Subject: household service robot with two arms

Hello,

Our university group works on robots that help in the home, and we compete with them in a furnished test flat. We need a wheeled service robot with two arms that finds people, takes spoken orders and fetches bottles, cans and small boxes. We will build one a year at most.

It has to pass our 700 mm doorways, so please keep it under 550 mm wide when it travels, under 1,600 mm high and under 45 kg, which two of us can lift. It should drive at 0.7 m/s and cross ramps of up to 5 degrees. Each hand carries 0.5 kg. One hand or the other must reach any grip height from 650 to 850 mm, and 500 mm ahead of the base.

Visitors stand close to it. It must sense obstacles, glass included, and stop on contact at front and rear. It should hear from which side it is called. A standing adult must be able to stop it at once, and it must then neither roll away nor drop what it holds.

The robot should run on 12 V, like our others. We expect an average draw of 90 W and need two hours from a charge, with batteries changed by hand without tools. Students must reach the computer and drive electronics without taking the arms off.

We supply a laptop (376 x 256 x 32 mm, 2.8 kg, hinge opening to 150 degrees) for someone standing behind the robot, a laser scanner (60 x 60 x 87 mm, four M3 threads on a 40 mm square underneath), an EBX computer and two depth cameras on their own tilting feet.

Beyond that equipment we can spend about 15,000 euros on the first robot. It works indoors only.

Regards,
The robotics group

**Design reasoning**

One robot a year means no moulds or dies, so every piece has to come from stock sheet, bar or tube, from a printer, or from a catalogue. I plan with 33 kg, but the pieces add up to about 38 kg, so I load everything with 38. On the 5 degree ramp that pulls with 38 x 9.81 x sin 5° = 32 N. The worst case for an arm is 0.5 kg at full stretch.

**Arms that don't carry their own weight**

A human-like arm lifts with its shoulder. At full stretch my grip point lies 757 mm from the shoulder axis, so the payload alone asks for 0.5 x 9.81 x 0.757 = 3.7 N m. The servos and sensor along the arm add about 1.7. That is 5.4 N m before any link weighs anything, and the largest bus servo that suits the budget stalls at 5.3. Geared industrial joints would do it, but not for this money.

So I turn every arm axis upright and raise both arms together on one lift. The servos then only swing the load, and gravity goes into forks that grip each servo at horn and idler. The links are 19 x 38 mm aluminium tube, sawn and drilled, with 270 and 261 mm between joints.

With their elbows outward, two such arms would be 2 x (92 + 260), or about 700 mm, wide. I let them cross in front of the chest instead, with each elbow on the far side from its shoulder. The arm planes are 125 mm apart. The lower hand's sensor rises 60 above its plane and the upper hand's pads hang 35 below theirs, which leaves about 30 for leads.

Each hand has two paddles with foam pads, one servo a finger. Turned parallel, the pads stand 74 mm apart, and they open further, so cans, bottles and small boxes fit. To hold twice the payload at a friction of 0.6, each pad presses with 9.8 / (2 x 0.6) = 8.2 N. At 156 mm from the finger axis that is 1.3 N m, a third of the small servo's 3.7 N m stall. It won't do for hours, and since I rate these servos at a fifth of stall, a heat test must show for how many minutes.

**The lift**

A belt lift is faster, but drops the arms when the power goes unless it has a brake. A Tr12 x 2 screw has a lead angle of atan(2 / (π x 11)) = 3.3°, below the friction angle of nearly 6° at a friction of 0.1, so it locks itself. The stroke is 280 mm. It takes the upper arm from 685 to 965 mm and the lower one from 560 to 840.

Carriage, arms and payload come to about 6 kg, or 60 N, against the drive's rated 100 N. At 100 N and 30 mm/s the screw delivers 3 W; at 30 % efficiency it takes 10 of the motor's 20 W. Two 12 mm hardened rods and four ball bushings, 82 mm apart in height, take the overhang. With both arms out I estimate 25 N m, so 25 / 0.082 = 305 N shared by two bushings.

Sleeves and clamp collars on the rods keep 25 mm between carriage and end bars, the finger gap of ISO 13854. The lift stands behind a centre panel. Two 7.94 mm cheeks reach forward past its edges, 2 mm from the panel and 6 from the columns.

**Standing on three wheels**

Two driven wheels and one rear caster turn on the spot and always touch the floor. With two casters and no springs, one wheel would hang free on uneven ground. The price is stability to the side, so two ball casters hang 6.7 mm over the floor at the rear corners and catch a tilt.

I estimate the centre of mass 88 mm behind the axle and 490 up, so on its wheels alone it would tip forward at atan(88 / 490) = 10°. With both arms out and loaded that falls to about 5.7°. The arms therefore reach only at a standstill on level floor, and ramps are crossed forward with the arms folded. With the arms out a push could still tip it, so two more ball casters hang under the front bumper plate, 95 mm ahead of the axle and 8.7 over the floor. They clear the foot of a 5° ramp by 0.7 mm, and roll if the tyres give more. In a tilt they land at 5.5°. The centre of mass then lies 490 x tan 5.7° = 49 mm behind the axle, so the robot goes over them only at atan((49 + 95) / 490) = 16°.

The ramp plus an acceleration of 0.3 m/s² needs 32 + 11 = 43 N, or 2.1 N m a wheel at a radius of 97.5 mm. Rolling drag, at 2 % of the weight, makes that 2.5, and just under 2 in a steady climb. The gearmotors give 2.3 N m rated and 5 peak, and 470 deg/s makes 0.8 m/s. Spring-applied brakes hold the same 2.3 N m, 47 N in all against the ramp's 32. Each wheel runs on two 6001 bearings in a turned housing, with the tyre's middle only 2 mm outside the outer bearing's middle.

Three 12 V 7 Ah lead batteries lie at the bottom. Lithium would be lighter, but costs more, and weight down there helps. They hold 252 Wh against 180 needed.

**Sheet, because there is only one**

Most of the structure is 5052 aluminium sheet, laser-cut and bent with an inside radius of one thickness, and joined with clinch nuts. A frame of extruded profile would still need skins; here the two folded columns are frame and cable duct in one. Bearing housings, axles and hubs are turned, and the lift's end bars milled. The hood's double curve can't be bent, so it is printed in ASA.

**Senses, power and leads**

Sonar sees glass, which cameras and laser don't. Three bent rings carry eight transducers each: front and rear on the base, and one under the head. Ten sprung bumper segments work a switch each. Three microphones in a triangle of 210 mm give the direction of a voice.

Each arm has its own step-up converter to 18.5 V and 15 A. Two large servos at 2.6 A and three small ones at 1.9 take 10.9 A stalled. Three leads a side hang in a loop from the upper lift bar to the carriage. At the elbows the tubes are mitred, so that the leads can bow round outside.

One stop button stands at the rear of the top deck, 1,124 mm up. From the front it lies 555 mm behind the folded hands, so a second one sits on the slanted face of the right shell, 1,010 up and about 350 behind them. Either cuts wheels, lift and servos, lets the brakes fall in and leaves the computers running. The second one's lead has a plug behind the shell, and with that plug out the motors stay off.

**Putting it together and getting back in**

Chassis, batteries and wheels come first, then mid deck, sonar rings and base deck, columns, lift, arms and head. The drive boards follow from the front, under the finished torso, and shells, laptop and hood come last. Once the wireless adapter is peeled off its tape, four screws free the hatch over the computer, and five more the panel over the drive boards. The batteries sit behind a latched rear door, each on its own plug.

**Check against the brief**

- Width under 550: met. It is 418 over the front bumper; the elbow leads bow out to about 490.
- Height under 1,600: met, 1,455.
- Mass under 45 kg: met, about 38 by the sum of the pieces.
- Speed 0.7 m/s: met, 0.8 at the motors' rated speed.
- Ramps of 5°: drive and brakes suffice. Stability is to be tested, since I expect a wheel to lift at 5.8° with the caster at its worst swing.
- 0.5 kg a hand: carried, but at the cost of wear. At full reach I estimate 165 N on each side of a shoulder servo, about four times what suits a long life. Those servos are wearing parts until bearings beside them take that load, and room for these has to be found.
- Grip heights 650 to 850: met, 560 to 965 between the two arms.
- 500 mm ahead of the base: met, 579 from the front buffer.
- Obstacles: to be tested. Sonar is blind under 0.15 m.
- Stop on contact: missed above the bumpers. The folded hands stand about 110 mm ahead of the front one and the laptop about 70 mm behind the rear one, and neither has a switch for such a knock. Contact strips along the fingers' outer faces, right to the tips, and one as wide as the laptop on its tray's lip must stop the wheels. The lip's face points 57° below the level, so its strip needs a seat that faces back, and the fingers' leads have to cross the wrist and the finger joints. Both have to be worked out. A bumper gives 3.7 mm but the brakes need 0.26 m from 0.8 m/s, so deeper bumpers or a slower pace near people must follow.
- Direction of a voice: to be tested. The software that must find people and understand orders is still to come.
- Stop by a standing adult: met from behind and from the sides, with one button 1,124 mm up. From the front that one lies more than half a metre behind the folded hands, and the second about 350 mm, above the arms' links. With the lift up, the upper hand's sensor reaches 965 + 60 = 1,025 mm, as high as that button, so one has to reach past the hand. That reach is to be tested. With an arm at full stretch the second button lies 0.8 m behind the grip, so someone in front has to step beside the arm. That isn't at once: a third button further forward, or a wireless one, must be added.
- Stop without rolling away: met, on the ramp too.
- Stop without dropping what it holds: missed. The lift's screw keeps the arms up, but the stop also cuts the finger servos, which have no brakes, so an object can slip out. On a slope the arms could swing as well. A spring must close each finger with the grip's 1.3 N m, and the servo open against it. Where such a spring fits beside the finger, and whether it turns the gears of a servo without power, has to be worked out. Whether gear friction holds the arms has to be tested.
- Two hours at 90 W: to be tested. It takes 71 % of the nominal charge, and lead batteries give less at this rate. If they fall short, 9 Ah ones in the same case must replace them.
- Batteries by hand, electronics with the arms on: met.
- 12 V and the supplied equipment: met. Scanner and cameras get a regulated 12 V and the computer 5 V, and the laptop keeps its own battery. It opens to 147.5° of its 150, but its keys slope 57° and end 0.7 m up. Whether one can type there standing is to be tested; if not, the tray must go higher and flatter.
- 15,000 euros: not costed; the parts list has yet to be priced. Bent sheet without tooling, bus servos and lead batteries serve it.

Three weak spots remain. Fingers can be pinched where an arm folds: at its full torque a stalled elbow would push with 5.3 / 0.26 = 20 N at the wrist, and with more nearer the joint. So I limit the shoulder and elbow servos to 1.3 N m, a quarter of their stall torque, which leaves 5 N at the wrist. A loaded arm at full stretch has an inertia of about 0.6 kg m², so the limit still swings it at some 2 rad/s² before friction; whether that suffices is to be tested. Soft covers must also keep fingers out of the elbows. They have to follow a turn of 172° and the bow of the leads, and their cut has to be worked out on an arm. The upper links fold to 2 mm from the arm mount, where no cover fits. A finger can be caught there from about 40 mm off the shoulder's axis, and the limit alone holds the squeeze to 1.3 / 0.04 = 33 N instead of 133. That this is harmless is to be tested with a force gauge. The lift can press a hand onto a table with 250 N on top of its load's 60, and its screw holds on after a stop; a lower current limit and a hand release have to be worked out. And the wheel bearings have no seal in front of them against dirt, so they must be ordered sealed, as 6001-2RS.

Not yet in the model that follows:

- Holding up its release: contact strips, finger springs, elbow covers, shoulder bearings, a stop in reach from the front and the lift's hand release.
- To be set on the finished robot: the torque limit of 1.3 N m in the shoulder and elbow servos, the lift's lower current limit and, unless the bumpers get deeper, the slower pace near people.

design.py (build123d, millimetres) builds the pieces and their assembly, and ends with product, the parts list, where each made piece names the folder of its shop programs. Its other words: bodies: what moves as one, the first standing still; joins: how the copies of a body hold; joints: a tree, each at 0 in the pose drawn; stops: copies that meet at the end of a range; couples: gears, screws, belts and cables; rolls: how it runs on the floor; cables: drawn only; order: each copy with the way it comes from, and how far; show: about six seconds of the product at work; along: threaded on before the wire is fixed; yearly: how many are made in a year; spec: the ratings, loads, sizes and flows of such a product; drives: what moves each axis; tools: tool points with their payload; unit: two parts of one bought reducer or screw. Part 1 of 5:

FILE: design.py
"""Golem-II+ service robot: two-wheel base, tall torso, lift with two crossed arms, sensor head.

x forward, y to the robot's left, z up; the origin lies on the floor under the wheel axle.
"""

from collections import defaultdict
from contextlib import contextmanager
from functools import cache, partial
from math import cos, radians, sin, tan

from build123d import *


UP, DOWN, FORE, AFT, LEFT, RIGHT = (0, 0, 1), (0, 0, -1), (1, 0, 0), (-1, 0, 0), (0, 1, 0), (0, -1, 0)
ON, UNDER = (Align.CENTER, Align.CENTER, Align.MIN), (Align.CENTER, Align.CENTER, Align.MAX)
CUT = Mode.SUBTRACT
FLIP = Rot(180, 0, 0)

# ---------------------------------------------------------------- sizes

# Stock gauges; every bend has an inside radius of one thickness.
SKIN, LIGHT, SHEET, HEAVY, DECK, PLATE, CHEEK = 1.21, 1.52, 1.9, 2.28, 3.04, 4.76, 7.94
EDGE_BREAK = (0.2, 0.3)  # on all cut edges of aluminium sheet, before the coat: small pieces are tumbled, large blanks brushed
FOAM, SOFT_FOAM, ACRYLIC, PCB = 10, 12, 3, 1.6
CLEAR = {2: 2.4, 2.5: 2.9, 3: 3.4, 4: 4.5, 5: 5.5, 6: 6.6}
PITCH = {2: 0.4, 2.5: 0.45, 3: 0.5, 4: 0.7, 5: 0.8, 6: 1}
BLIND = 10  # depth of the blind M4 threads
CLINCH = {3: (4.2, 6.3, 1.5), 4: (5.4, 7.9, 2), 5: (6.4, 8.7, 2)}  # hole, body, height
STANDOFF_D = {3: 4.2, 4: 7.1}  # pressed-in standoffs
SPACER_FLATS, SPACER_L, SPACER_STUD = 7, 48, 6  # M4 hexagon standoff
SENSOR_D, SENSOR_PITCH, SENSOR_L, PANEL_HOLE = 8, 1, 24, 8.2  # M8 x 1 sensors, switches and jacks

# Base
WHEEL_D, WHEEL_W, TRACK = 195, 48, 330
AXLE_Z = WHEEL_D / 2
BODY_Y = 136
FLOOR_Z, MID_TOP = 62, 186
FLOOR_TOP, MID_Z, DECK_Z = FLOOR_Z + PLATE, MID_TOP - SHEET, MID_TOP + SPACER_L
DECK_TOP = DECK_Z + DECK
WALL_X, WALL_LIP = (-139, 80), 19
NOSE_X, NOSE_Y, NOSE_CORNER, NOSE_LAP = 131, 85, 93, 62
TAIL_X, TAIL_Y, TAIL_CORNER = -214, 95, -164
DOOR_X, DOOR_Z, LATCH_Z = -141, (68, 181), 127
HINGE_AT, LATCH_AT = (-140, BODY_Y + 3, 125), (-118, -BODY_Y - 5, LATCH_Z)
GRILLE_Z, GRILLE_D, FAN_HOLES = 127, 48, 40
NOSE_HOLE_Y, NOSE_HOLE_Z = 72, (78, 121, 156)
NOSE_SLOT, SEAL_LAP, LASER_LEAD = (62, 26), 6, (48, 84)  # half width and height of the slot behind the laser; y and z of its lead
AIR_WAYS = ((-35, 75, -82, 82), (106, 126, -30, 30))  # in the mid deck
FLOOR_WINDOW = (-115, -60, -72, 72)  # saves mass; the battery tray covers it
HATCH_WINDOWS = ((30, 56, -40, 40), (96, 148, -40, 40), (62, 90, 22, 72), (62, 90, -72, -22))  # save mass; the box covers them
BATTERY, BATTERY_PITCH, PAD_SQUEEZE = (151, 65, 94), 65.5, 3  # 12 V 7 Ah case
BATTERY_X = TAIL_X + SHEET + FOAM - PAD_SQUEEZE + BATTERY[0] / 2
TRAY_HALF, TRAY_WALL, FUSE_WALL = 1.5 * BATTERY_PITCH + 0.5 + LIGHT, 40, 104  # the battery tray's left wall rises to carry the fuse block
FUSES_X, FUSES_Z, FUSE_BLOCK, FUSE_PITCH = -165, 125, (30, 62, 13), 14  # at the left inside the battery door
PIGTAIL_X, PIGTAIL_PITCH, FUSE_HOLDER = -169, 12, (10, 28, 14)  # the batteries' fused leads lie across their tops
PLUG_Y, PLUG_Z, PLUG_PITCH, XT60, XT60_FLANGE, XT60_HOLES = -118, 125, 36, (8, 16), (16, 34, 4), 25  # their plugs, at the right inside the door
CASTER_X, CASTER_TRAIL, CASTER_D, CASTER_HOLES = -195, 28, 50, (24, 38)
ANTI_TIP_XY, ANTI_TIP_POST, ANTI_TIP_D = {"front": (95, 85), "rear": (-225, 115)}, {"front": 18, "rear": 20}, 20
BALL_CASTER = (32, 33, 19)  # body, height and ball; 8.7 over the floor at the front and 6.7 at the rear, which clears the foot of a 5 deg ramp
DECK_WINDOW_X, DECK_BAY = -176, (-236, 56)  # the base deck is open over the power, controller and rear sonar boards
HATCH_X, HATCH_Y, SEAM = (-70, 34), 105, 0.4  # the front of the base deck lifts off
RING_NOSE, RING_FACETS, RING_TAIL, RING_SIDE_X = 172, ((10, 54), (30, 52)), -43.9, 66
RING_TAB, SONAR_D, SONAR_OPENING, RIM = 12, 43, 38, 2
RING_SEAM, CLEAT, CLEAT_AT = (41, 1.2, 4), 7, 21  # x, width and bridges of the seam in a ring's sides; the blocks that take the top ring's screws
RING_POST = (84, 112)
BUMPER_FRONT, BUMPER_REAR = (205, (19, 52)), (294, (23, 63))  # reach, angles of the segments
BUMPER_PITCH, BUMPER_GAP, BUMPER_TOP, BUMPER_H, BUMPER_LIP, BUMPER_SKIRT, BUFFER = 102, 4, 65, 32, 12, 30, (32, 22, 6)
BUMPER_SWITCH_Z, BUMPER_GUIDE, BUMPER_PAD = 44, (32, 5), 18  # the guides lie to each side of the switch, and over it
BUMPER_STOP, GUIDE_SCREW = 8, (5, 6, 4, 7)  # depth of a segment's lower lip and standoffs; a shoulder and its length, a thread and its length
SKIRT_BACK = BUMPER_STOP + GUIDE_SCREW[1]  # from a segment's face
SKIRT_FACE = SKIRT_BACK - HEAVY
SWITCH_BUSH, SWITCH_PLUNGER = 8, 4
BUMPER_HOLES = {12: [(138, 111)], 5: [(134, 132), (158, 106), (152, 78), (166, 86)]}  # spare holes in each half of the front plate
LASER_X, LASER_HOLES = 162, 40
BOX_X, BOX_Y, BOX_H, BOX_LIP = (22, 162), 79, 68, 22
BOX_TOP = DECK_TOP + BOX_H
BOX_COVER_X, BOX_PATCH = 48, (42, -58)
RADIO_X, RADIO = (16, 141), (54, 62)  # the dark case on the box's left: wide, high
POWER_BOARD, SONAR_BOARD, SERVO_BOARD, BOARD_EDGE = (100, 80), (48, 96), (100, 68), 4
COMPUTER, EBX_HOLES = (146, 203), (135.89, 193.04)  # EBX outline and corner holes
MODULE_X, MODULE_Y, HEADER_H, MODULE_HEADERS = (-32, 13), 28, 8.5, ((-21, 0, 9), (-11, -22, 3))  # ranging module; x, y and pins of its headers

# Wheel drive, measured outward from the side wall
HOUSING_D, HOUSING_L, HOUSING_BORE, MOTOR_PCD = 54, 31, 22, 41
BEARING_D, BEARING_W, AXLE_D, BEARING_GAP = 28, 8, 12, 4
INNER_SPACER, OUTER_SPACER = (AXLE_D + 0.1, 16), (24, BEARING_D - 0.1)
SEAT_Z = HOUSING_L - 2 * BEARING_W - BEARING_GAP
AXLE_SEAT, AXLE_TIP = AXLE_D + 0.008, AXLE_D - 0.02  # k5 in the bearings, a push fit in the hub
COLLAR_D, COLLAR_Z, PIN_D, PIN_Z, MOTOR_SHAFT, AXLE_END, AXLE_BORE_L = 16, 3, 3, 7, 8, 46.5, 16
HUB_Z, HUB_L, HUB_D, HUB_FLANGE, HUB_FLANGE_D, HUB_PCD = HOUSING_L + BEARING_GAP, 12, 24, (36.5, 42.5), 50, 38
HUB_PILOT, RIM_WEB = HUB_D - 0.06, 4
WHEEL_BRAKE = (26, 14)  # on the motor's tail; 20 stay free between the two, so that a motor can be drawn out of its axle
KEY, KEYWAY, KEY_L, KEY_Z, KEY_DEPTH, KEY_HEIGHT = 4, 3.98, 10, 40.8, 2.5, 1.8  # DIN 6885 key

# Torso
COLUMN_Y, COLUMN_DEPTH, COLUMN_BACK = 137, 57, -208
SHELL_Y, SHELL_X, SHELL_EDGE_Y = 198, (-168, -33), 139
SHELL_KNEE, SHELL_TOP, SHELL_TOP_X, SHELL_FOOT = 980, 1117.5, -89, 347
COLUMN_FRONT = SHELL_X[1] - SKIN
SLANT = 22  # of the shell's upper face
TRIM_Z, TRIM_NOTCH, TRIM_LAP = 306, (-197, 708, 843), -150
LEG_AT, LEG_SLANT, LEG_HALF = (-3, 100), 22.5, 67.5
LEG_TOP, LEG_END, LEG_FLANGE_END, LEG_RETURN = (239, 263), 85, 126, 56
GUARD_TOP, GUARD_FLANGE = 140, 78
PANEL_X, PANEL_Y, PANEL_WAIST, PANEL_TOP, PANEL_SLOT_Z = -162, 136, 121, 1007, 526
PANEL_WINDOW = (56, 106, 664)  # y from, y to, top
PANEL_LAP = 21  # the curved foot is a panel of its own, which comes off for work on the boards
COVER_X, COVER_R, COVER_SLANT, COVER_TOP, COVER_LUG = -188, 150, 40, 620, 510
TRAY_Y, TRAY_TOP, TRAY_KNEE, TRAY_SLANT, TRAY_L = 165, 975, 712, 32.5, 258
LAPTOP = (376, 256, 19, 13)  # wide, deep, base, lid
LAPTOP_USB, LAPTOP_LAN, LAPTOP_SOCKET_Z = (72, 50, 28), 100, 12  # sockets in its sides
TAPE, TAPE_Y = (150, 25, 1.5), 135  # hook-and-loop strips under the laptop
SPEAKER_AT, SPEAKER_OPENING, SPEAKER_HOLES = (-124, 1020), 76, 66
SOCKET_AT, SOCKET_PLATE, LAMP_AT, LAMP_PLATE = (-112, 609), (92, 108), (-128, 788), (56, 52)
STRIP_AT, STRIP, COLUMN_HOLE = (-104, 420), (116, 48, 0.4), (-130, 521)
COLUMN_FOOT, COLUMN_HEAD = (-143, 266), (-186, 1082)  # cable holes
BOOSTER_X, BOOSTER_Z, BOOSTER, RELAY_Z, RELAY = -88, 410, (74, 88, 32), 490, (27, 32, 28)  # a servo supply in each column
TOP_Z = 1110
TOP_TOP, TOP_RING_Z = TOP_Z + DECK, TOP_Z - SPACER_L
TOP_BACK, TOP_BACK_Y, TOP_RING_X = -284, 152, -90
STOP_XY, STOP_WELL, STOP_PITCH, STOP_STANDOFF = (-232, 100), 44, 58, 8  # the stop button is pressed downward, and its head stands 11 above the deck
FRONT_STOP_AT = (-47, -22)  # the second one, on the right shell's slanted face, under the loudspeaker's grille
BUTTON_XY, BUTTON_PLATE, BUTTON_PITCH = (-228, -95), (34, 90), 22  # on the top deck, where nothing that moves can cover them
BEAM_Z, BEAM_L = 1004, 57
BACK_BOX_X, BACK_BOX_Y, BACK_BOX_L, BACK_BOX_SLANT = -278, 150, 99, 7
STRUT_X, STRUT_Y, STRUT_W, STRUT_TOP = -128.5, 122, 51, 1290
STRUT_HOLE, STRUT_HOLE_Z, STRUT_PITCH = 33, 1193.5, 50.5
HOOD_BOLT, HOOD_WALL, HOOD_SLOPE = (-133, 1274), 2.5, 24
HOOD_TAIL_X, HOOD_BROW_X, HOOD_RIM = -254, -48, 0.8  # the rims at tail and brow are rounded, so that they end in no knife edge
# x, height of the shoulder, its half width, height of the crest over it
HOOD_ROWS = [(-262, 1413, 84, 4), (-238, 1425, 88, 21), (-208, 1427, 93, 28), (-170, 1417, 99, 25), (-130, 1402, 103, 23), (-88, 1384, 106, 21), (-44, 1361, 106, 21), (4, 1333, 106, 25)]
POST_X, POST_L, POST_SLANT, POST_BAR, POST_WINDOW = -100, 82, 17, (19.05, 25.4), (7, 20, 58, 4)  # half width, from, to, radius
MIC_X, MIC_SIDE = -63, 210  # the three boundary microphones form an equilateral triangle
CAMERA_TOP, WEBCAM_X, STAY_Y = (44.25, 1.5 / 58), 21, (37, 67)  # the depth camera's top: height and slope
NECK_X, NECK_TILT, LOW_CAMERA_X, LOW_TILT, TILT_Z = 47, 11, 123, -7, 25

# Lift
LIFT_X, LIFT_LOW, LIFT_HIGH, BAR_T = -188, 540, 988, 19.05
BAR_FRONT, BAR_BACK = PANEL_X - SKIN, -205
ROD_D, ROD_Y, ROD_SOCKET, LEAD, LEAD_D, JOURNAL = 12, 60, 12, 2, 12, 8
END_PLAY = 0.5  # the upper bearing floats so far each way; a shim makes the lower one fast, and the rods set the bars' distance
FINGER_GAP = 25  # ISO 13854, between the carriage and each bar
SLEEVE_D, SLEEVE_WALL, STOP_COLLAR = 15.875, 1.6, (28, 11)  # sleeves of 5/8 inch tube keep it at the bottom, clamp collars at the top
LIFT_BEARING, LIFT_SENSOR, END_SWITCH_L = (22, 7), (-180, -77), 50
LIFT_SEAT, LIFT_SEAT_DEPTH, JOURNAL_SEAT = LIFT_BEARING[0], LIFT_BEARING[1] + 2 * END_PLAY, JOURNAL + 0.006  # H7 and k5
BLOCK, BLOCK_HOLES, BLOCK_M, BLOCK_CENTRE, BLOCK_Z = (28, 42, 36), (30.5, 26), 5, 15, (853, 935)  # SC12UU
NUT_Z, NUT_BLOCK, NUT_D, NUT_HOLES = 872, (31.75, 50, 19.05), 18, 28
LIFT_PLATE_X = LIFT_X + BLOCK_CENTRE
LIFT_MOTOR_Z, LIFT_POST_Y, LIFT_MOTOR_PCD = LIFT_LOW - BAR_T - SPACER_L - DECK, 26, 28
COUPLING, COUPLING_Z, LIFT_SHAFT = (19.05, 30), 479, 6
LOOP_X, LOOP_Z = -198, 713  # rising leg and bottom of the cable loops
LIFT_RANGE = (LIFT_LOW + FINGER_GAP - BLOCK_Z[0] + BLOCK[2] / 2, LIFT_HIGH - FINGER_GAP - BLOCK_Z[1] - BLOCK[2] / 2)

# Carriage
CHEEK_Y, CHEEK_Z, CARRIAGE_Y, FRAME_X, FRAME_Y, FRAME_TOP = 127, (865, 951), 133, -75, 86, 976
CHEEK_ARCH = (32, 928)  # half width and top; it passes over the plugs in the socket plate
MOUNT_X = FRAME_X + PLATE + SPACER_L
MOUNT_Y, MOUNT_Z, MOUNT_NOSE = 64, (803, 980), ((38, 64), (52, 24))
MOUNT_HOLES, MOUNT_NOSE_HOLE = ((19, 910), (-6, 883), (26, 879), (-4, 858)), 894

# Servos: half width, nose, tail, flange, spine, horn (half heights), horn diameter, its pilot, horn circle, thread
LARGE = dict(half=20.1, nose=13, tail=-48.1, flange=17.5, spine=20.5, horn=23, disc=28, pilot=8, pcd=22, m=2.5, side=(17.3, (-18, -40)), rear=None)
SMALL = dict(half=17.8, nose=12, tail=-38.6, flange=14.5, spine=17.75, horn=20.5, disc=22, pilot=4, pcd=16, m=2, side=(15, (-8, -26)), rear=(-35.6, 8.5))

# Arms
SHOULDER_X, ARM_Z = 33, {"upper": 955, "lower": 830}
UPPER_LINK, FOREARM = 260, 250
TUBE, TUBE_WALL, LINK_TAIL, FOREARM_TAIL = (19.05, 38.1), 2.1, 20, 14
FORK_PLAY, LEAD_IN, PILOT_H = 0.1, 0.5, 2  # on each side of a servo in its fork; chamfer and pilot of a horn
LARGE_SOCKET = (-33, 6)  # two in the idler's side of the case
YOKE_REACH, SMALL_REACH = 27, 24
CRADLE_Y, CRADLE_X, CRADLE_L = 28.4, -29, 34
WEB_HOLES, PALM_HOLES, WRIST_HOLES, NUT_PLATE = (14, 18), (14, 14), (24, 14), (24, 33.5)
BRACKET_X, WRIST_GAP, WRIST_SEAT = 43.1, 21, 41
FINGER_Y, FINGER_OUT, FINGER_L, FINGER_TOE, PAD_START = 19, 26, 165, 11, 14
EYES_Z, EYES = 43, (38, 32, 34)
SHOULDER_Y = MOUNT_Y + CRADLE_Y
ELBOW_X = YOKE_REACH + TUBE[0] + CRADLE_Y
WRIST_X = YOKE_REACH + TUBE_WALL + LIGHT + BRACKET_X
PALM_X = SMALL_REACH + LIGHT
FINGER_X = PALM_X + LIGHT + BRACKET_X
ARM_POSE = {"upper": (3, -7, 60, 0), "lower": (3, -6, 60, 3)}  # shoulder, elbow, wrist, each finger


# ---------------------------------------------------------------- features

def outline(points, plane=Plane.XY):
    """A flat face through the corners (x, y); a third number rounds that corner."""
    if sum(a[0] * b[1] - a[1] * b[0] for a, b in zip(points, [*points[1:], points[0]])) < 0:
        points = points[::-1]
    corners = []
    for before, here, after in zip([points[-1], *points], points, [*points[1:], points[0]]):
        at, r = Vector(here[:2]), here[2] if len(here) > 2 else 0
        back, on = (Vector(before[:2]) - at).normalized(), (Vector(after[:2]) - at).normalized()
        half = radians(back.get_angle(on)) / 2
        corners.append((at + back * r / tan(half), at + (back + on).normalized() * (r / sin(half) - r), at + on * r / tan(half)) if r else (at,))
    edges = []
    for here, after in zip(corners, [*corners[1:], corners[0]]):
        if len(here) > 1:
            edges.append(Edge.make_three_point_arc(*here))
        if (after[0] - here[-1]).length > 1e-6:
            edges.append(Edge.make_line(here[-1], after[0]))
    return plane * Face(Wire(edges))


def oblong(x0, x1, y0, y1, r=0):
    return [(x0, y0, r), (x1, y0, r), (x1, y1, r), (x0, y1, r)]


def symmetric(half):
    """The corners of a left half, then those of its right half."""
    return [*half, *[(p[0], -p[1], *p[2:]) for p in half[::-1] if p[1]]]


def shifted(points, by, closed=True):
    """The corners after each side has moved to its left by its entry in by."""
    points, count, moved = [Vector(p[:2]) for p in points], len(points), []
    ways = [(points[(k + 1) % count] - points[k]).normalized() for k in range(count)]
    for k, at in enumerate(points):
        a, b = (k - 1, k) if closed or 0 < k < count - 1 else (max(k - 1, 0),) * 2
        turn = ways[a].cross(ways[b]).Z
        at += (ways[b] * by[a] - ways[a] * by[b]) / turn if abs(turn) > 1e-9 else Vector(-ways[a].Y, ways[a].X) * by[a]
        moved.append((at.X, at.Y))
    return moved


def strip(points, t, plane=Plane.XY):
    """The section of a bent sheet that lies to the left of the points; a third number is a rolled inside radius."""
    near, far = [p[:2] for p in points], shifted(points, [t] * len(points), closed=False)
    for k in range(1, len(points) - 1):
        a, b, c = (Vector(p[:2]) for p in points[k - 1:k + 2])
        r, left = points[k][2] if len(points[k]) > 2 else t, (b - a).cross(c - b).Z > 0
        near[k], far[k] = (*near[k], r + t * left), (*far[k], r + t * (not left))
    return outline(near + far[::-1], plane)


def pan(corners, t, flanges):
    """A sheet on z = 0 with edge flanges. The corners run anticlockwise round its outside.
    flanges = {side: (height, left off at the start, left off at the end, angle)}; a negative height is bent down."""
    flanges = {k: (*f, *(0, 0, 0, 90)[len(f):]) for k, f in flanges.items()}
    setback = [2 * t * tan(radians(flanges[k][3]) / 2) if k in flanges else 0 for k in range(len(corners))]
    flat = shifted(corners, setback)
    extrude(outline([(*p, *c[2:]) for p, c in zip(flat, corners)]), t)
    for k, (height, start, end, angle) in flanges.items():
        a, b = Vector(flat[k]), Vector(flat[(k + 1) % len(flat)])
        along = (b - a).normalized()
        path = [(-0.5, 0), (setback[k], 0), (setback[k] + abs(height) * cos(radians(angle)), abs(height) * sin(radians(angle)))]
        if height < 0:
            path = [(u, t - v) for u, v in path[::-1]]
        section = strip(path, t, Plane(a + along * start, x_dir=(along.Y, -along.X, 0), z_dir=-along))
        extrude(section, (b - a).length - start - end, dir=along)


def spin(profile, mode=Mode.ADD):
    """Revolves the corners (radius, z) about z."""
    revolve(outline(profile, Plane.XZ), Axis.Z, mode=mode)


def block(x0, x1, y0, y1, z0, z1, r=0, mode=Mode.ADD):
    """A block between its faces, with the upright edges rounded."""
    extrude(outline(oblong(x0, x1, y0, y1, r), Plane.XY.offset(z0)), z1 - z0, mode=mode)


def spots(way, *points):
    """A hole pattern: one place for each screw head, with z pointing out of the work."""
    return [Location(Plane(p, z_dir=way)) for p in points]


def grid(size, at=Location()):
    return [at * Pos(i * size[0] / 2, j * size[1] / 2) for i in (-1, 1) for j in (-1, 1)]


def circle(pcd, at=Location()):
    return [at * Rot(0, 0, a) * Pos(pcd / 2, 0) for a in range(45, 360, 90)]


def axis_of(at):
    return Plane(at).z_dir


def opposite(pattern):
    return [spots(Vector(axis_of(at).X, -axis_of(at).Y, axis_of(at).Z), (at.position.X, -at.position.Y, at.position.Z))[0] for at in pattern]


def both(pattern):
    """The pattern on both sides of the robot, mirrored."""
    return pattern + opposite(pattern)


def top_and_bottom(pattern):
    return pattern + [Pos(at.position.X, at.position.Y, -at.position.Z) * FLIP for at in pattern]


def on(frame, pattern):
    return [frame * at for at in pattern]


def sunk(pattern, depth):
    return [at * Pos(0, 0, -depth) for at in pattern]


def holes(pattern, d, home=Location(), depth=8):
    """Holes down from the places of a pattern, for a piece whose own origin lies at home."""
    with Locations(*on(home.inverse(), pattern)):
        Cylinder(d / 2, depth, align=UNDER, mode=CUT)


def tapped(pattern, m, depth, home=Location(), pitch=None):
    """Blind threads, drilled three pitches deeper."""
    pitch = pitch or PITCH[m]
    holes(pattern, m, home, depth)
    holes(pattern, m - pitch, home, depth + 3 * pitch)


def threads(pattern, m, depth, pitch=None, male=False):
    return [{"male": male, "d": m, "pitch": pitch or PITCH[m], "from": tuple(at.position), "to": tuple(end.position)} for at, end in zip(pattern, sunk(pattern, depth))]


def side(y):
    """The frame of a piece on the robot's side, drawn in x and z."""
    return Location(Plane.XZ.offset(-y))


def leg(s, w):
    """x and z of the point s up the leg from its round end and w ahead of its middle."""
    a = radians(LEG_SLANT)
    return LEG_AT[0] - s * sin(a) + w * cos(a), LEG_AT[1] + s * cos(a) + w * sin(a)


def ring_corners():
    """The outside of a sonar ring's left half, from its nose to its tail."""
    corners = [(RING_NOSE, 0)]
    for angle, length in RING_FACETS:
        corners.append((corners[-1][0] - length * sin(radians(angle)), corners[-1][1] + length * cos(radians(angle))))
    x, y = corners[-1]
    return [*corners, (x - (BODY_Y - y) * tan(radians(50)), BODY_Y), (RING_TAIL, BODY_Y)]


def facing(a, b, z):
    """The middle of the upright face from a to b, with z pointing to its right and y up."""
    along = (Vector(b) - Vector(a)).normalized()
    return Location(Plane((Vector(a) + Vector(b)) / 2 + Vector(0, 0, z), x_dir=along, z_dir=(along.Y, -along.X, 0)))


def bumper_corners(reach, angles):
    """The outside of a bumper's five segments, from right to left."""
    corners = [(reach, BUMPER_PITCH / 2)]
    for a in angles:
        corners.append((corners[-1][0] - BUMPER_PITCH * sin(radians(a)), corners[-1][1] + BUMPER_PITCH * cos(radians(a))))
    return [(x, -y) for x, y in corners[::-1]] + corners


def bumper_faces(reach, angles):
    corners = bumper_corners(reach, angles)
    return [facing(a, b, BUMPER_SWITCH_Z) for a, b in zip(corners, corners[1:])]


def camera_top(x):
    return x, CAMERA_TOP[0] + x * CAMERA_TOP[1]


def board_holes(size, at=Location()):
    return grid(EBX_HOLES if size == COMPUTER else (size[0] - 2 * BOARD_EDGE, size[1] - 2 * BOARD_EDGE), at)


# ---------------------------------------------------------------- where the pieces lie, and their hole patterns

TURN = Rot(0, 0, 180)
AT_FLOOR, AT_MID, AT_DECK, AT_TOP = Pos(0, 0, FLOOR_Z), Pos(0, 0, MID_Z), Pos(0, 0, DECK_Z), Pos(0, 0, TOP_Z)
AT_WALLS, AT_BUMPER = Pos(0, 0, FLOOR_TOP), Pos(0, 0, FLOOR_Z - HEAVY)
RINGS = [Pos(0, 0, MID_TOP), Pos(-88, 0, MID_TOP) * TURN, Pos(TOP_RING_X, 0, TOP_RING_Z)]
RING = [(x, -y) for x, y in ring_corners()[:0:-1]] + ring_corners()
SONARS = [facing(a, b, SPACER_L / 2) for a, b in zip(RING[1:-2], RING[2:-1])] + both(spots(RIGHT, (RING_SIDE_X, -BODY_Y, SPACER_L / 2)))
RING_TABS = [facing(a, b, 0) for a, b in (RING[2:4], RING[5:7], ((-30, -BODY_Y), (0, -BODY_Y)), ((0, BODY_Y), (-30, BODY_Y)))]
RING_POSTS = both(spots(UP, (*RING_POST, SPACER_L + DECK)))
RING_CLEATS = [face * Pos(CLEAT_AT if face.position.Y > 0 else -CLEAT_AT, -SPACER_L / 2, -LIGHT - CLEAT / 2) * Rot(90, 0, 0) for face in on(RINGS[2], SONARS[:6])]

WALL_Y = BODY_Y - SHEET
LIP_Y = BODY_Y - 11
DRIVES = {"right": Location(Plane((0, -BODY_Y, AXLE_Z), x_dir=UP, z_dir=RIGHT)), "left": Location(Plane((0, BODY_Y, AXLE_Z), x_dir=UP, z_dir=LEFT))}
MOTOR_SCREWS = circle(MOTOR_PCD, Pos(0, 0, HOUSING_L + SHEET))
HOUSING_HOLES = circle(MOTOR_PCD, Pos(0, 0, HOUSING_L))
PIN_HOLE, PUNCH_HOLE = (spots(FORE, (d / 2, 0, PIN_Z)) for d in (COLLAR_D, HOUSING_D))
HUB_SCREWS = circle(HUB_PCD, Pos(0, 0, HUB_FLANGE[1] + RIM_WEB))
WALL_SCREWS = spots(DOWN, *[(x, -LIP_Y, FLOOR_Z) for x in (-115, -45, 50)])
WALL_POSTS = spots(UP, *[(x, -LIP_Y, DECK_TOP) for x in (-110, 22)])
DECK_POSTS, HATCH_POSTS = on(RINGS[1], RING_POSTS), on(RINGS[0], RING_POSTS) + both(spots(UP, (HATCH_X[0] + 7.5, -92, DECK_TOP)))
NOSE = [(NOSE_LAP, -BODY_Y - SHEET), (NOSE_CORNER, -BODY_Y - SHEET), (NOSE_X, -NOSE_Y), (NOSE_X, NOSE_Y), (NOSE_CORNER, BODY_Y + SHEET), (NOSE_LAP, BODY_Y + SHEET)]
NOSE_SCREWS = spots(RIGHT, *[(71, -BODY_Y - SHEET, z) for z in (90, 160)])
GRILLES = [facing(*NOSE[1:3], GRILLE_Z), facing(*NOSE[3:5], GRILLE_Z)]
FAN_SCREWS = [at for grille in GRILLES for at in grid((FAN_HOLES, FAN_HOLES), grille)]
HINGE_SCREWS = {leaf: spots(LEFT, *[(HINGE_AT[0] + dx, BODY_Y + 1.5, HINGE_AT[2] + dz) for dz in (-22, 22)]) for leaf, dx in (("wall", 10), ("door", -10))}
LATCH_SCREWS = {leaf: spots(RIGHT, *[(x, -BODY_Y - 1.5, LATCH_Z + dz) for dz in (-11, 11)]) for leaf, x in (("wall", -129), ("door", -150))}
CASTER_SCREWS = grid(CASTER_HOLES, Pos(CASTER_X, 0, FLOOR_Z - 2) * FLIP)
TRAY_STUDS = grid((56, 160), Pos(-98, 0, FLOOR_TOP + LIGHT))
FUSES_AT, FUSE_EARS = Location(Plane((FUSES_X, TRAY_HALF, FUSES_Z), x_dir=FORE, z_dir=LEFT)), both(spots(UP, (0, -38, 2)))
FUSE_STUDS = [at * FLIP for at in sunk(on(FUSES_AT, FUSE_EARS), 2 + LIGHT)]
BATTERY_PLUGS = [Location(Plane((DOOR_X, PLUG_Y, PLUG_Z + k * PLUG_PITCH), x_dir=LEFT, z_dir=AFT)) for k in (1, 0, -1)]
PLUG_EARS = both(spots(UP, (0, -XT60_HOLES / 2, 0)))
PLUG_SCREWS = [at for socket in BATTERY_PLUGS for at in on(socket, PLUG_EARS)]
BRACKET_STUDS = spots(RIGHT, *[(-114, -BODY_Y, PLUG_Z + s * PLUG_PITCH) for s in (-1, 1)])
BUMPER_SCREWS = {"front": both(spots(UP, (88, -104, FLOOR_TOP), (114, -50, FLOOR_TOP))), "rear": both(spots(UP, (-176, -108, FLOOR_TOP), (-146, -108, FLOOR_TOP)))}
BUMPER_GUIDES = [Pos(s * BUMPER_GUIDE[0], BUMPER_GUIDE[1], -SKIRT_BACK) * FLIP for s in (-1, 1)]  # from behind the skirt
ANTI_TIP_STUDS = {end: both(spots(UP, (*xy, FLOOR_Z))) for end, xy in ANTI_TIP_XY.items()}
SHELF_TOP = FLOOR_Z + PLATE
LASER_SCREWS = grid((LASER_HOLES, LASER_HOLES), Pos(LASER_X, 0, FLOOR_Z - HEAVY) * FLIP)
SHELF_SCREWS = both(spots(UP, (LASER_X + 8, -39, SHELF_TOP)))
BOARDS = {
    "power": (POWER_BOARD, Pos(-120, 58, MID_Z + 8)),
    "controller": (POWER_BOARD, Pos(-120, -58, MID_Z + 8)),
    "computer": (COMPUTER, Pos(18, 0, MID_Z + 8)),
    "front sonar": (SONAR_BOARD, Pos(124, 0, MID_Z + 8)),
    "rear sonar": (SONAR_BOARD, Pos(-208, 0, MID_Z + 8) * TURN),
    "top sonar": (SONAR_BOARD, Pos(-30, 0, TOP_RING_Z - DECK + 8)),
    "servo": (SERVO_BOARD, Location(Plane((FRAME_X + 10, 0, 911), x_dir=UP, z_dir=FORE))),
}
BOARD_SCREWS = {name: board_holes(size, at * Pos(0, 0, PCB)) for name, (size, at) in BOARDS.items()}
BASE_BOARDS = list(BOARDS)[:5]
# The boards' sockets, from the middle of each board
POWER_PLUGS = {"battery": (-38, 16), "logic": (-39, -6), "drives": (-17, 11), "relays": (43, 16), "fans": (43, 10), "controller": (43, 3), "audio": (43, -7), "converter": (22, -2),
               "computer": (43, -23), "hub": (36, -36), "rocker": (-24, -35), "stop": (-24, -27), "buttons": (-38, -27), "lamps": (-35.5, -35), "charger": (4, 34.5), "brakes": (36, 25)}
CONTROLLER_PLUGS = {"drives": (34, 0), "logic": (-3, 12), "left wheel": (42, 21), "right wheel": (42, -21), "lift": (3, 33), "front bumper": (-11, -35), "rear bumper": (-29, -35),
                    "front sonar": (-31, 35), "rear sonar": (-31, 27), "top sonar": (-31, 19), "end switches": (-45, 22), "eyes": (-45, 4), "reset": (-45, -13), "computer": (-13, 35),
                    "lamps": (-45, -24.5)}
SONAR_PLUGS = {"bus": (-3, -42), **{k: (18.6, 9.2 * (k - 3.5)) for k in range(8)}}
SERVO_PLUGS = {"upper supply": (-34, 24), "lower supply": (-34, -24), "upper arm": (8, 28), "lower arm": (8, -28), "upper shoulder": (6, 18), "lower shoulder": (6, -18),
               "neck": (6, 9), "usb": (43, -16)}
BEAMS = both(spots(UP, (-24, -118, DECK_TOP)))  # vertical break beams
AUDIO_AT, CONVERTER_AT, HUB_AT = Pos(-208, 0, DECK_TOP), Pos(118, 0, DECK_TOP + LIGHT), Pos(44, 0, DECK_TOP + LIGHT)
AUDIO_EARS, UNIT_EARS = both(spots(UP, (0, -72, 2))), both(spots(UP, (0, -52, 2)))
BOX_SCREWS = on(CONVERTER_AT, UNIT_EARS) + on(HUB_AT, UNIT_EARS)
LID_W = BOX_Y - LIGHT - 0.5
LIDS = [Pos(0, s * (LID_W + 0.4) / 2, DECK_TOP) for s in (-1, 1)]
LID_SCREWS = spots(FORE, *[(BOX_X[1], y, 14) for y in (-26, 26)]) + spots(AFT, (BOX_X[0], 0, 14))
ROCKER_AT = Location(Plane((BOX_X[0] + 16, -BOX_Y, BOX_TOP - 18), x_dir=UP, z_dir=RIGHT))
FOOT_HOLES = both(spots(DOWN, (0, -25, 0)))
LOW_CAMERA = Pos(LOW_CAMERA_X, 0, BOX_TOP)
RADIO_AT = Pos(sum(RADIO_X) / 2, BOX_Y + TAPE[2] + RADIO[0] / 2, DECK_TOP + 3)  # clear of the screws' heads

WEB_Y = COLUMN_Y + SHEET
FOOT_SCREWS = spots(UP, *[(x, -160, DECK_TOP + SHEET) for x in (-112, -76, -40)])
HEAD_SCREWS = spots(UP, *[(x, -156, TOP_TOP) for x in (-188, -116)])
SHELL_SCREWS = spots(FORE, *[(SHELL_X[1], -150, z) for z in (375, 660, 950)])
SEAM_SCREWS = spots(RIGHT, *[(-160, -SHELL_Y, z) for z in (400, 740, 1040)])
TRIM_SCREWS = spots(AFT, *[(COLUMN_BACK - SKIN, -179, z) for z in (380, 660, 1040)])
LEG_WAY = (cos(radians(LEG_SLANT)), 0, sin(radians(LEG_SLANT)))
LEG_SCREWS = spots(LEG_WAY, *[(leg(s, LEG_HALF)[0], -153, leg(s, LEG_HALF)[1]) for s in (156, 218)])
LEG_STUDS = spots(RIGHT, *[(leg(s, w)[0], -SHELL_Y - SKIN, leg(s, w)[1]) for s, w in ((249, -40), (235, 40), (112, -40), (112, 40))])
BAR_ENDS = spots(RIGHT, *[(x - LIFT_X, -COLUMN_Y, -BAR_T / 2) for x in (-169.5, -180.5)])
BAR_FACE = both(spots(FORE, (BAR_FRONT - LIFT_X, -40, -BAR_T / 2)))
BAR_POSTS = both(spots(DOWN, (0, -LIFT_POST_Y, -BAR_T)))
BAR_OUTLINE = symmetric([(BAR_FRONT - LIFT_X, COLUMN_Y - 1), (BAR_FRONT - LIFT_X - 1, COLUMN_Y), (2, COLUMN_Y), (BAR_BACK - LIFT_X, 96)])
BAR_BORE, BAR_CABLE, BAR_CABLE_D, BUSH_BORE = 17, (1, 97), 22, 7.4
RETAINER_SCREWS = sunk([at * FLIP for at in sunk(BAR_POSTS, BAR_T)], -SHEET)
LEDGE = spots(RIGHT, (-175, -WEB_Y, LIFT_LOW - BAR_T - 1.5))  # a stud, on which the lift stands until it is screwed fast
ROD_LOCKS = both(spots(AFT, (BAR_BACK - LIFT_X, -ROD_Y, -ROD_SOCKET / 2)))
BARS = [Pos(LIFT_X, 0, LIFT_LOW), Pos(LIFT_X, 0, LIFT_HIGH) * FLIP]
BAR_SCREWS = [at for at in sunk(on(BARS[0], both(BAR_ENDS)) + on(BARS[1], both(BAR_ENDS)), -SHEET) if at.position.Y < 0]
PANEL_SCREWS = sunk(on(BARS[0], BAR_FACE) + on(BARS[1], BAR_FACE), -SKIN)
PANEL_FOOT = both(spots(UP, (HATCH_X[0] - 9, -118, DECK_TOP + SKIN)))
KICK_SCREWS = spots(FORE, *[(PANEL_X + SKIN, y, PANEL_SLOT_Z - PANEL_LAP + 8) for y in (-110, 0, 110)])
COVER_SCREWS = spots(RIGHT, *[(-176, -WEB_Y, z) for z in (258, 286, 490)])
TRAY_SCREWS = spots(AFT, *[(COLUMN_BACK - HEAVY, -154, z) for z in (745, 950)])
SPEAKER = Location(Plane((SPEAKER_AT[0], -WEB_Y, SPEAKER_AT[1]), x_dir=FORE, z_dir=RIGHT))
SPEAKER_SCREWS = grid((SPEAKER_HOLES, SPEAKER_HOLES), SPEAKER * Pos(0, 0, 2))
SOCKETS = Location(Plane((SOCKET_AT[0], COLUMN_Y, SOCKET_AT[1]), x_dir=FORE, z_dir=RIGHT))
WARNINGS, BUTTONS = Location(Plane((LAMP_AT[0], COLUMN_Y, LAMP_AT[1]), x_dir=FORE, z_dir=RIGHT)), Pos(*BUTTON_XY, TOP_TOP)
SOCKET_SCREWS, LAMP_SCREWS, BUTTON_SCREWS = (grid((w - 12, h - 12), Pos(0, 0, SKIN)) for w, h in (SOCKET_PLATE, LAMP_PLATE, BUTTON_PLATE))
JACKS = [Pos(16, -22, SKIN)] + [Pos(u, -38, SKIN) for u in (16, -5, -22)]  # the charger's, then three 12 V outlets
AUDIO_JACKS, LAMPS, KEYSTONE = [Pos(-16, v, SKIN) for v in (34, 17, 0)], [Pos(16, v, SKIN) for v in (26, 10, -6)], Pos(-16, -20, SKIN)
PILOTS, PUSHES = [Pos(0, v, SKIN) for v in (-9, 9)], [Pos(0, k * BUTTON_PITCH, SKIN) for k in (-1, 0, 1)]
BOOSTER_AT = Location(Plane((BOOSTER_X, -WEB_Y, BOOSTER_Z), x_dir=FORE, z_dir=RIGHT))
RELAY_AT, RELAY_EARS = Location(Plane((BOOSTER_X, -WEB_Y, RELAY_Z), x_dir=UP, z_dir=RIGHT)), both(spots(UP, (0, -22, 2)))
SUPPLY_NUTS = on(BOOSTER_AT, UNIT_EARS) + on(RELAY_AT, RELAY_EARS)
COLUMN_STUDS = [at * FLIP for at in sunk(SUPPLY_NUTS, 2 + SHEET)] + LEDGE
BEAM = Location(Plane((SHELL_X[1] - 3 - (BEAM_Z - SHELL_KNEE) * tan(radians(SLANT)), 0, BEAM_Z), x_dir=LEFT, z_dir=(cos(radians(SLANT)), 0, sin(radians(SLANT)))))
BEAM_SCREWS = on(BEAM, spots(AFT, *[(-WEB_Y, v, -12) for v in (12, 44)]))
BACK_BOX = Location(Plane((BACK_BOX_X, 0, TOP_Z), x_dir=LEFT, z_dir=(cos(radians(BACK_BOX_SLANT)), 0, sin(radians(BACK_BOX_SLANT)))))
BACK_BOX_SCREWS = spots(UP, *[(BACK_BOX_X + 14, y, TOP_TOP) for y in (-125, -50, 50, 125)])
STOP_AT = Pos(*STOP_XY, TOP_Z - STOP_STANDOFF + SHEET)
STOP_SCREWS = spots(UP, *[(STOP_XY[0], STOP_XY[1] + s * STOP_PITCH / 2, TOP_TOP) for s in (-1, 1)])
FRONT_STOP = side(SKIN - SHELL_Y) * facing((SHELL_X[1], SHELL_KNEE), (SHELL_TOP_X, SHELL_TOP), 0) * Pos(*FRONT_STOP_AT)
TOP_POSTS = [at * FLIP for at in sunk(on(RINGS[2], RING_POSTS) + both(spots(UP, (-122, -62, TOP_TOP))), 2 * DECK + SPACER_L)]
STRUTS = [Pos(STRUT_X, -STRUT_Y, TOP_TOP), Pos(STRUT_X, STRUT_Y, TOP_TOP)]
STRUT_FEET = spots(UP, *[(x, 19, DECK) for x in (-15, 15)])
STRUT_SCREWS = both(on(STRUTS[0], STRUT_FEET))
HOOD = Pos(HOOD_BOLT[0], 0, HOOD_BOLT[1]) * Rot(0, HOOD_SLOPE, 0)
HOOD_WASHERS = both(spots(RIGHT, (HOOD_BOLT[0], -STRUT_Y - HOOD_WALL, HOOD_BOLT[1])))
POST = Pos(POST_X, 0, TOP_TOP) * Rot(0, -POST_SLANT, 0)
MIC_THREAD, MIC_PITCH, MIC_TAP_L = 9.525, 1.5875, 12  # 3/8-16 UNC microphone thread
POST_FOOT, POST_HEAD = both(spots(DOWN, (POST_X - 1, -7, TOP_TOP))), Pos(0, 0, POST_L)
MICS = [Pos(MIC_X, s * MIC_SIDE / 2, TOP_TOP) for s in (-1, 1)] + [Pos(MIC_X - MIC_SIDE * cos(radians(30)), 0, TOP_TOP)]
MIC_HOLES = both(spots(DOWN, (0, -16, 0)))
MIC_SCREWS = sunk([at for mic in MICS for at in on(mic, MIC_HOLES)], -DECK)
RANGERS = [Pos(-61, y, TOP_RING_Z - DECK) for y in (-24, 24)]  # protective infrared sensors
RANGER_EARS = both(spots(DOWN, (0, -18.5, -2)))
NECK = Pos(NECK_X, 0, TOP_Z - SMALL["flange"])
NECK_PLATE = NECK * Pos(0, 0, SMALL["horn"])
HIGH_CAMERA = NECK_PLATE * Pos(0, 0, SHEET)

BLOCKS = [Pos(LIFT_X, y, z) for y in (-ROD_Y, ROD_Y) for z in BLOCK_Z]
BLOCK_FACE = grid(BLOCK_HOLES, Location(Plane((BLOCK_CENTRE, 0, 0), x_dir=LEFT, z_dir=FORE)))
BLOCK_SCREWS = sunk([at for place in BLOCKS for at in on(place, BLOCK_FACE)], -PLATE)
NUT = Pos(LIFT_X, 0, NUT_Z)
NUT_FACE = both(spots(FORE, (BLOCK_CENTRE, -20, NUT_BLOCK[2] / 2)))
NUT_FLANGE = both(spots(DOWN, (0, -NUT_HOLES / 2, 0)))
LIFT_PLATE, FRAME = (Location(Plane((x, 0, 0), x_dir=LEFT, z_dir=FORE)) for x in (LIFT_PLATE_X, FRAME_X))
CHEEK_L, CHEEK_H = FRAME_X - LIFT_PLATE_X - PLATE, CHEEK_Z[1] - CHEEK_Z[0]
CHEEKS = [Location(Plane((FRAME_X - CHEEK_L / 2, y + CHEEK / 2, sum(CHEEK_Z) / 2), x_dir=FORE, z_dir=RIGHT)) for y in (-CHEEK_Y, CHEEK_Y)]
CHEEK_EDGES = {way: spots(way, *[(way[0] * CHEEK_L / 2, v, CHEEK / 2) for v in (-27, 34)]) for way in (FORE, AFT)}
TIE_HOLE = Pos(7.5 - CHEEK_L / 2, 6 - CHEEK_H / 2, CHEEK)
CHEEK_SCREWS = {way: sunk(on(CHEEKS[0], edge) + on(CHEEKS[1], edge), -PLATE) for way, edge in CHEEK_EDGES.items()}
MOUNT = Pos(0, 0, MOUNT_Z[0])
MOUNT_SCREWS = both(spots(FORE, *[(MOUNT_X + HEAVY, -77, z) for z in (862, 924)]))
LIFT_MOTOR = Pos(LIFT_X, 0, LIFT_MOTOR_Z)
SET_SCREWS = spots(FORE, *[(COUPLING[0] / 2, 0, z) for z in (7, 23)])

# Holes for cables, each with a rubber grommet that passes the plugs: places, diameter, thickness of the sheet
WAYS = {
    "floor": (spots(UP, (104, 0, FLOOR_TOP), (-38, -100, FLOOR_TOP)), 20, PLATE),
    "fuses": (spots(UP, (-120, 106, MID_TOP)), 20, SHEET),
    "mid deck": (both(spots(UP, (108, -70, MID_TOP))), 24, SHEET),
    "box": (spots(UP, (76, 0, DECK_TOP + LIGHT)), 24, DECK + LIGHT),
    "lid": (on(LIDS[0], spots(AFT, (BOX_X[0], 0, 45))), 24, LIGHT),
    "column foot": (spots(RIGHT, (COLUMN_FOOT[0], -WEB_Y, COLUMN_FOOT[1])), 32, SHEET),
    "column head": (spots(RIGHT, (COLUMN_HEAD[0], -WEB_Y, COLUMN_HEAD[1])), 24, SHEET),
    "top deck": (spots(UP, (-20, 0, TOP_TOP), (-137, 0, TOP_TOP)), 24, DECK),
    "sonar floor": (spots(UP, (-85, 0, TOP_RING_Z)), 16, DECK),
}

HORN = {"large": circle(LARGE["pcd"]), "small": circle(SMALL["pcd"])}
CRADLE_WEB = grid(WEB_HOLES, Location(Plane((CRADLE_X, CRADLE_Y - HEAVY, 0), x_dir=FORE, z_dir=RIGHT)))
CRADLE_LEGS = top_and_bottom([Pos(x, LARGE["side"][0], LARGE["flange"] + FORK_PLAY + HEAVY) for x in LARGE["side"][1]])
YOKE_WEB = grid(WEB_HOLES, Location(Plane((YOKE_REACH - HEAVY, 0, 0), x_dir=LEFT, z_dir=AFT)))
YOKE_LEGS = top_and_bottom(sunk(HORN["large"], -LARGE["horn"] - FORK_PLAY - HEAVY))
SMALL_WEB = grid(PALM_HOLES, Location(Plane((SMALL_REACH - HEAVY, 0, 0), x_dir=LEFT, z_dir=AFT)))
SMALL_LEGS = top_and_bottom(sunk(HORN["small"], -SMALL["horn"] - FORK_PLAY - HEAVY))
REAR_LEGS = top_and_bottom([Pos(SMALL["rear"][0], s * SMALL["rear"][1], SMALL["flange"] + FORK_PLAY + LIGHT) for s in (-1, 1)])
WRIST_WEB = grid(WRIST_HOLES, Location(Plane((YOKE_REACH - WRIST_X, WRIST_SEAT, 0), x_dir=LEFT, z_dir=AFT)))
EYES_SCREWS = both(spots(AFT, (SMALL_REACH, -7, EYES_Z)))
NECK_SCREWS = on(NECK, [Pos(x, s * SMALL["side"][0], SMALL["flange"] + DECK) for s in (-1, 1) for x in SMALL["side"][1]])
ELBOW = Pos(ELBOW_X, UPPER_LINK) * Rot(0, 0, 90)  # the elbow servo on the upper link
WRIST = Pos(WRIST_X, -FOREARM)  # the wrist servo on the forearm
LINKS = {"Upper link": (-LINK_TAIL, UPPER_LINK + CRADLE_X + CRADLE_L / 2, YOKE_WEB + on(ELBOW, CRADLE_WEB)),  # from y, to y, screws
         "Forearm": (WRIST_GAP - FOREARM, FOREARM_TAIL, YOKE_WEB + on(WRIST, WRIST_WEB))}
SHOULDERS = {"upper": Pos(SHOULDER_X, -SHOULDER_Y, ARM_Z["upper"]), "lower": Pos(SHOULDER_X, SHOULDER_Y, ARM_Z["lower"]) * FLIP}
PADDLE = Location(Plane((SMALL_REACH, FINGER_OUT, 0), x_dir=(cos(radians(FINGER_TOE)), -sin(radians(FINGER_TOE)), 0), z_dir=(-sin(radians(FINGER_TOE)), -cos(radians(FINGER_TOE)), 0)))


# ---------------------------------------------------------------- base

def make_floor_plate():
    with BuildPart() as plate:
        extrude(outline(symmetric([(NOSE_X, NOSE_Y), (NOSE_CORNER, BODY_Y + SHEET), (NOSE_LAP, BODY_Y + SHEET), (NOSE_LAP - 4, BODY_Y), (TAIL_CORNER, BODY_Y), (TAIL_X, TAIL_Y)])), PLATE)
        holes(both(WALL_SCREWS) + BUMPER_SCREWS["front"] + BUMPER_SCREWS["rear"], CLEAR[4], AT_FLOOR)
        holes(TRAY_STUDS, CLEAR[3], AT_FLOOR)
        holes(CASTER_SCREWS, 4, AT_FLOOR)
        holes(*WAYS["floor"][:2], AT_FLOOR)
        block(*FLOOR_WINDOW, 0, PLATE, 10, CUT)
    return plate.part

def make_side_wall(hand):
    home = side(-WALL_Y)
    with BuildPart() as wall:
        pan(oblong(*WALL_X, FLOOR_TOP, MID_Z), SHEET, {0: (-WALL_LIP,), 2: (-WALL_LIP,)})
        holes([DRIVES["right"]], HOUSING_BORE + 0.5, home)
        holes(on(DRIVES["right"], circle(MOTOR_PCD)), CLEAR[4], home)
        holes(WALL_SCREWS + sunk(WALL_POSTS, SPACER_L + DECK), CLINCH[4][0], home)
        holes(NOSE_SCREWS + (LATCH_SCREWS["wall"] if hand == "right" else opposite(HINGE_SCREWS["wall"])), CLINCH[3][0], home)
        if hand == "left":
            mirror(about=Plane.XY, mode=Mode.REPLACE)
        else:
            holes(BRACKET_STUDS, 3, home)
    return wall.part


def make_nose():
    with BuildPart() as nose:
        extrude(strip(NOSE, SHEET), MID_Z - FLOOR_TOP)
        holes(both(NOSE_SCREWS) + FAN_SCREWS, CLEAR[3], AT_WALLS)
        block(NOSE_X - SHEET, NOSE_X, -NOSE_SLOT[0], NOSE_SLOT[0], 0, NOSE_SLOT[1], mode=CUT)
        holes(both(spots(FORE, *[(NOSE_X, NOSE_HOLE_Y, z) for z in NOSE_HOLE_Z])), 4, AT_WALLS)
        for grille in on(AT_WALLS.inverse(), GRILLES):
            with BuildSketch(Plane(grille)):
                for v in range(-20, 21, 5):
                    with Locations((0, v)):
                        SlotOverall(round(2 * ((GRILLE_D / 2) ** 2 - v * v) ** 0.5), 2.6)
            extrude(amount=-SHEET, mode=CUT)
    return nose.part


def make_nose_seal():
    """Shuts the nose's slot from behind, and is notched for the laser's lead; drawn in y and z"""
    (half, high), (y, z) = (size + SEAL_LAP for size in NOSE_SLOT), LASER_LEAD
    with BuildPart() as seal:
        block(-half, half, 0, high, 0, FOAM)
        block(y - 4, y + 4, -5, z - FLOOR_TOP + 3, 0, FOAM, 3, CUT)
    return seal.part


def make_battery_door():
    with BuildPart() as door:
        extrude(strip(symmetric([(DOOR_X, BODY_Y), (TAIL_CORNER, BODY_Y), (TAIL_X, TAIL_Y)]), SHEET), DOOR_Z[1] - DOOR_Z[0])
        holes(HINGE_SCREWS["door"] + LATCH_SCREWS["door"], CLINCH[3][0], Pos(0, 0, DOOR_Z[0]))
    return door.part


def make_door_pad():
    """Presses the batteries against the front of their tray"""
    with BuildPart() as pad:
        extrude(outline(oblong(-85, 85, -15, 15, 4)), FOAM)
    return pad.part


def make_battery_tray():
    """Open to the rear"""
    front, post = BATTERY_X + BATTERY[0] / 2 + LIGHT, FUSE_BLOCK[0] / 2
    with BuildPart() as tray:
        pan(oblong(-196, front, -TRAY_HALF, TRAY_HALF), LIGHT, {0: (TRAY_WALL, 0, 1), 1: (TRAY_WALL, 1, 1), 2: (FUSE_WALL, 1, 0)})
        for x0, x1 in ((TAIL_X, FUSES_X - post), (FUSES_X + post, 0)):
            extrude(outline(oblong(x0, x1, TRAY_WALL, 2 * FUSE_WALL, 4), Plane.XZ.offset(-TRAY_HALF)), LIGHT, mode=CUT)
        holes(TRAY_STUDS + FUSE_STUDS, 3, AT_WALLS)
        holes(sunk(CASTER_SCREWS[2:], PLATE), CLEAR[5], AT_WALLS)  # room for the screws' tips
    return tray.part


def make_plug_bracket():
    """Holds the three battery sockets in the open doorway"""
    half = PLUG_PITCH + XT60_FLANGE[1] / 2
    with BuildPart() as bracket:
        extrude(strip([(DOOR_X, PLUG_Y + XT60_FLANGE[0] / 2), (DOOR_X, -WALL_Y), (BRACKET_STUDS[0].position.X + 7, -WALL_Y)], LIGHT, Plane.XY.offset(PLUG_Z)), half, both=True)
        with Locations(*BATTERY_PLUGS):
            Box(XT60[0] + 0.5, XT60[1] + 0.5, LIGHT, align=UNDER, mode=CUT)
        holes(PLUG_SCREWS + BRACKET_STUDS, CLEAR[3])
        holes(LATCH_SCREWS["wall"], CLINCH[3][1] + 1.2)  # room for the latch's nuts
    return bracket.part


def make_mid_deck():
    """Roof of the chassis and floor of the sonar rings. The fans' air rises through it, passes the computer and leaves up the torso"""
    front = ring_corners()[:-1]
    with BuildPart() as deck:
        extrude(outline(symmetric(front + [(RINGS[1].position.X - x, y) for x, y in front[::-1]])), SHEET)
        with Locations(*on(AT_MID.inverse() * RINGS[0], RING_TABS), *on(AT_MID.inverse() * RINGS[1], RING_TABS)):
            Box(RING_TAB + 0.3, 10, 2 * LIGHT + 0.2, mode=CUT)
        holes(sunk(both(WALL_POSTS), SPACER_L), CLEAR[4], AT_MID)
        holes(sunk(DECK_POSTS + HATCH_POSTS, SPACER_L), CLINCH[4][0], AT_MID)
        holes([at for name in BASE_BOARDS for at in BOARD_SCREWS[name]], CLINCH[3][0], AT_MID, 12)
        for window in ((-170, -66, -12, 12), *AIR_WAYS):
            block(*window, 0, SHEET, 6, CUT)
        for way in ("mid deck", "fuses"):
            holes(*WAYS[way][:2], AT_MID)
    return deck.part


def make_sonar_ring():
    with BuildPart() as ring:
        extrude(strip(RING, LIGHT), SPACER_L)
        with Locations(*RING_TABS):
            Box(RING_TAB, SHEET, LIGHT, align=(Align.CENTER, Align.MAX, Align.MAX))
        holes(SONARS, SONAR_OPENING, depth=2)
        x, wide, bridge = RING_SEAM
        block(x - wide / 2, x + wide / 2, -BODY_Y, BODY_Y, bridge, SPACER_L - bridge, mode=CUT)
    return ring.part


def deck_nose(x0):
    """The left half of a deck's front, which stands a little over its sonar ring."""
    return [(x + x0, y if abs(y) > 1 else 0, 12) for x, y in shifted(RING, [-RIM] * len(RING), closed=False)[4:-1]]


def make_base_deck():
    """A U round the boards: nothing of it lies over a board, a plug or a board's screw. The trunk cables and the cooling air rise through it."""
    front, edge = deck_nose(0), BODY_Y + RIM
    with BuildPart() as deck:
        rail = [(*DECK_BAY, 6), (DECK_WINDOW_X, DECK_BAY[1], 4), (DECK_WINDOW_X, HATCH_Y, 6), (HATCH_X[1], HATCH_Y, 3), (HATCH_X[1], edge)]
        wing = [(3, edge, 2), (3, 176, 5), (-125, 176, 5), (-125, edge, 2)]
        extrude(outline(symmetric(rail + wing + [(RINGS[1].position.X - x, y, r) for x, y, r in front[::-1]])), DECK)
        holes(both(WALL_POSTS) + DECK_POSTS, CLEAR[4], AT_DECK)
        holes(both(FOOT_SCREWS), CLINCH[5][0], AT_DECK)
        holes(PANEL_FOOT + on(AUDIO_AT, AUDIO_EARS), CLINCH[3][0], AT_DECK)
        holes(BEAMS, SENSOR_D, AT_DECK)
    return deck.part


def make_deck_hatch():
    """Lifts off with the deck box after four screws, and uncovers the computer and the front sonar board"""
    (back, knee), half = (x + SEAM for x in HATCH_X), HATCH_Y - SEAM
    with BuildPart() as hatch:
        extrude(outline(symmetric(deck_nose(0) + [(knee, BODY_Y + RIM), (knee, half, 3 + SEAM), (back, half, 4 - SEAM)])), DECK)
        holes(HATCH_POSTS, CLEAR[4], AT_DECK)
        holes(BOX_SCREWS, CLINCH[3][0], AT_DECK)
        holes(*WAYS["box"][:2], AT_DECK)
        for window in HATCH_WINDOWS:
            block(*window, 0, DECK, 6, CUT)
    return hatch.part
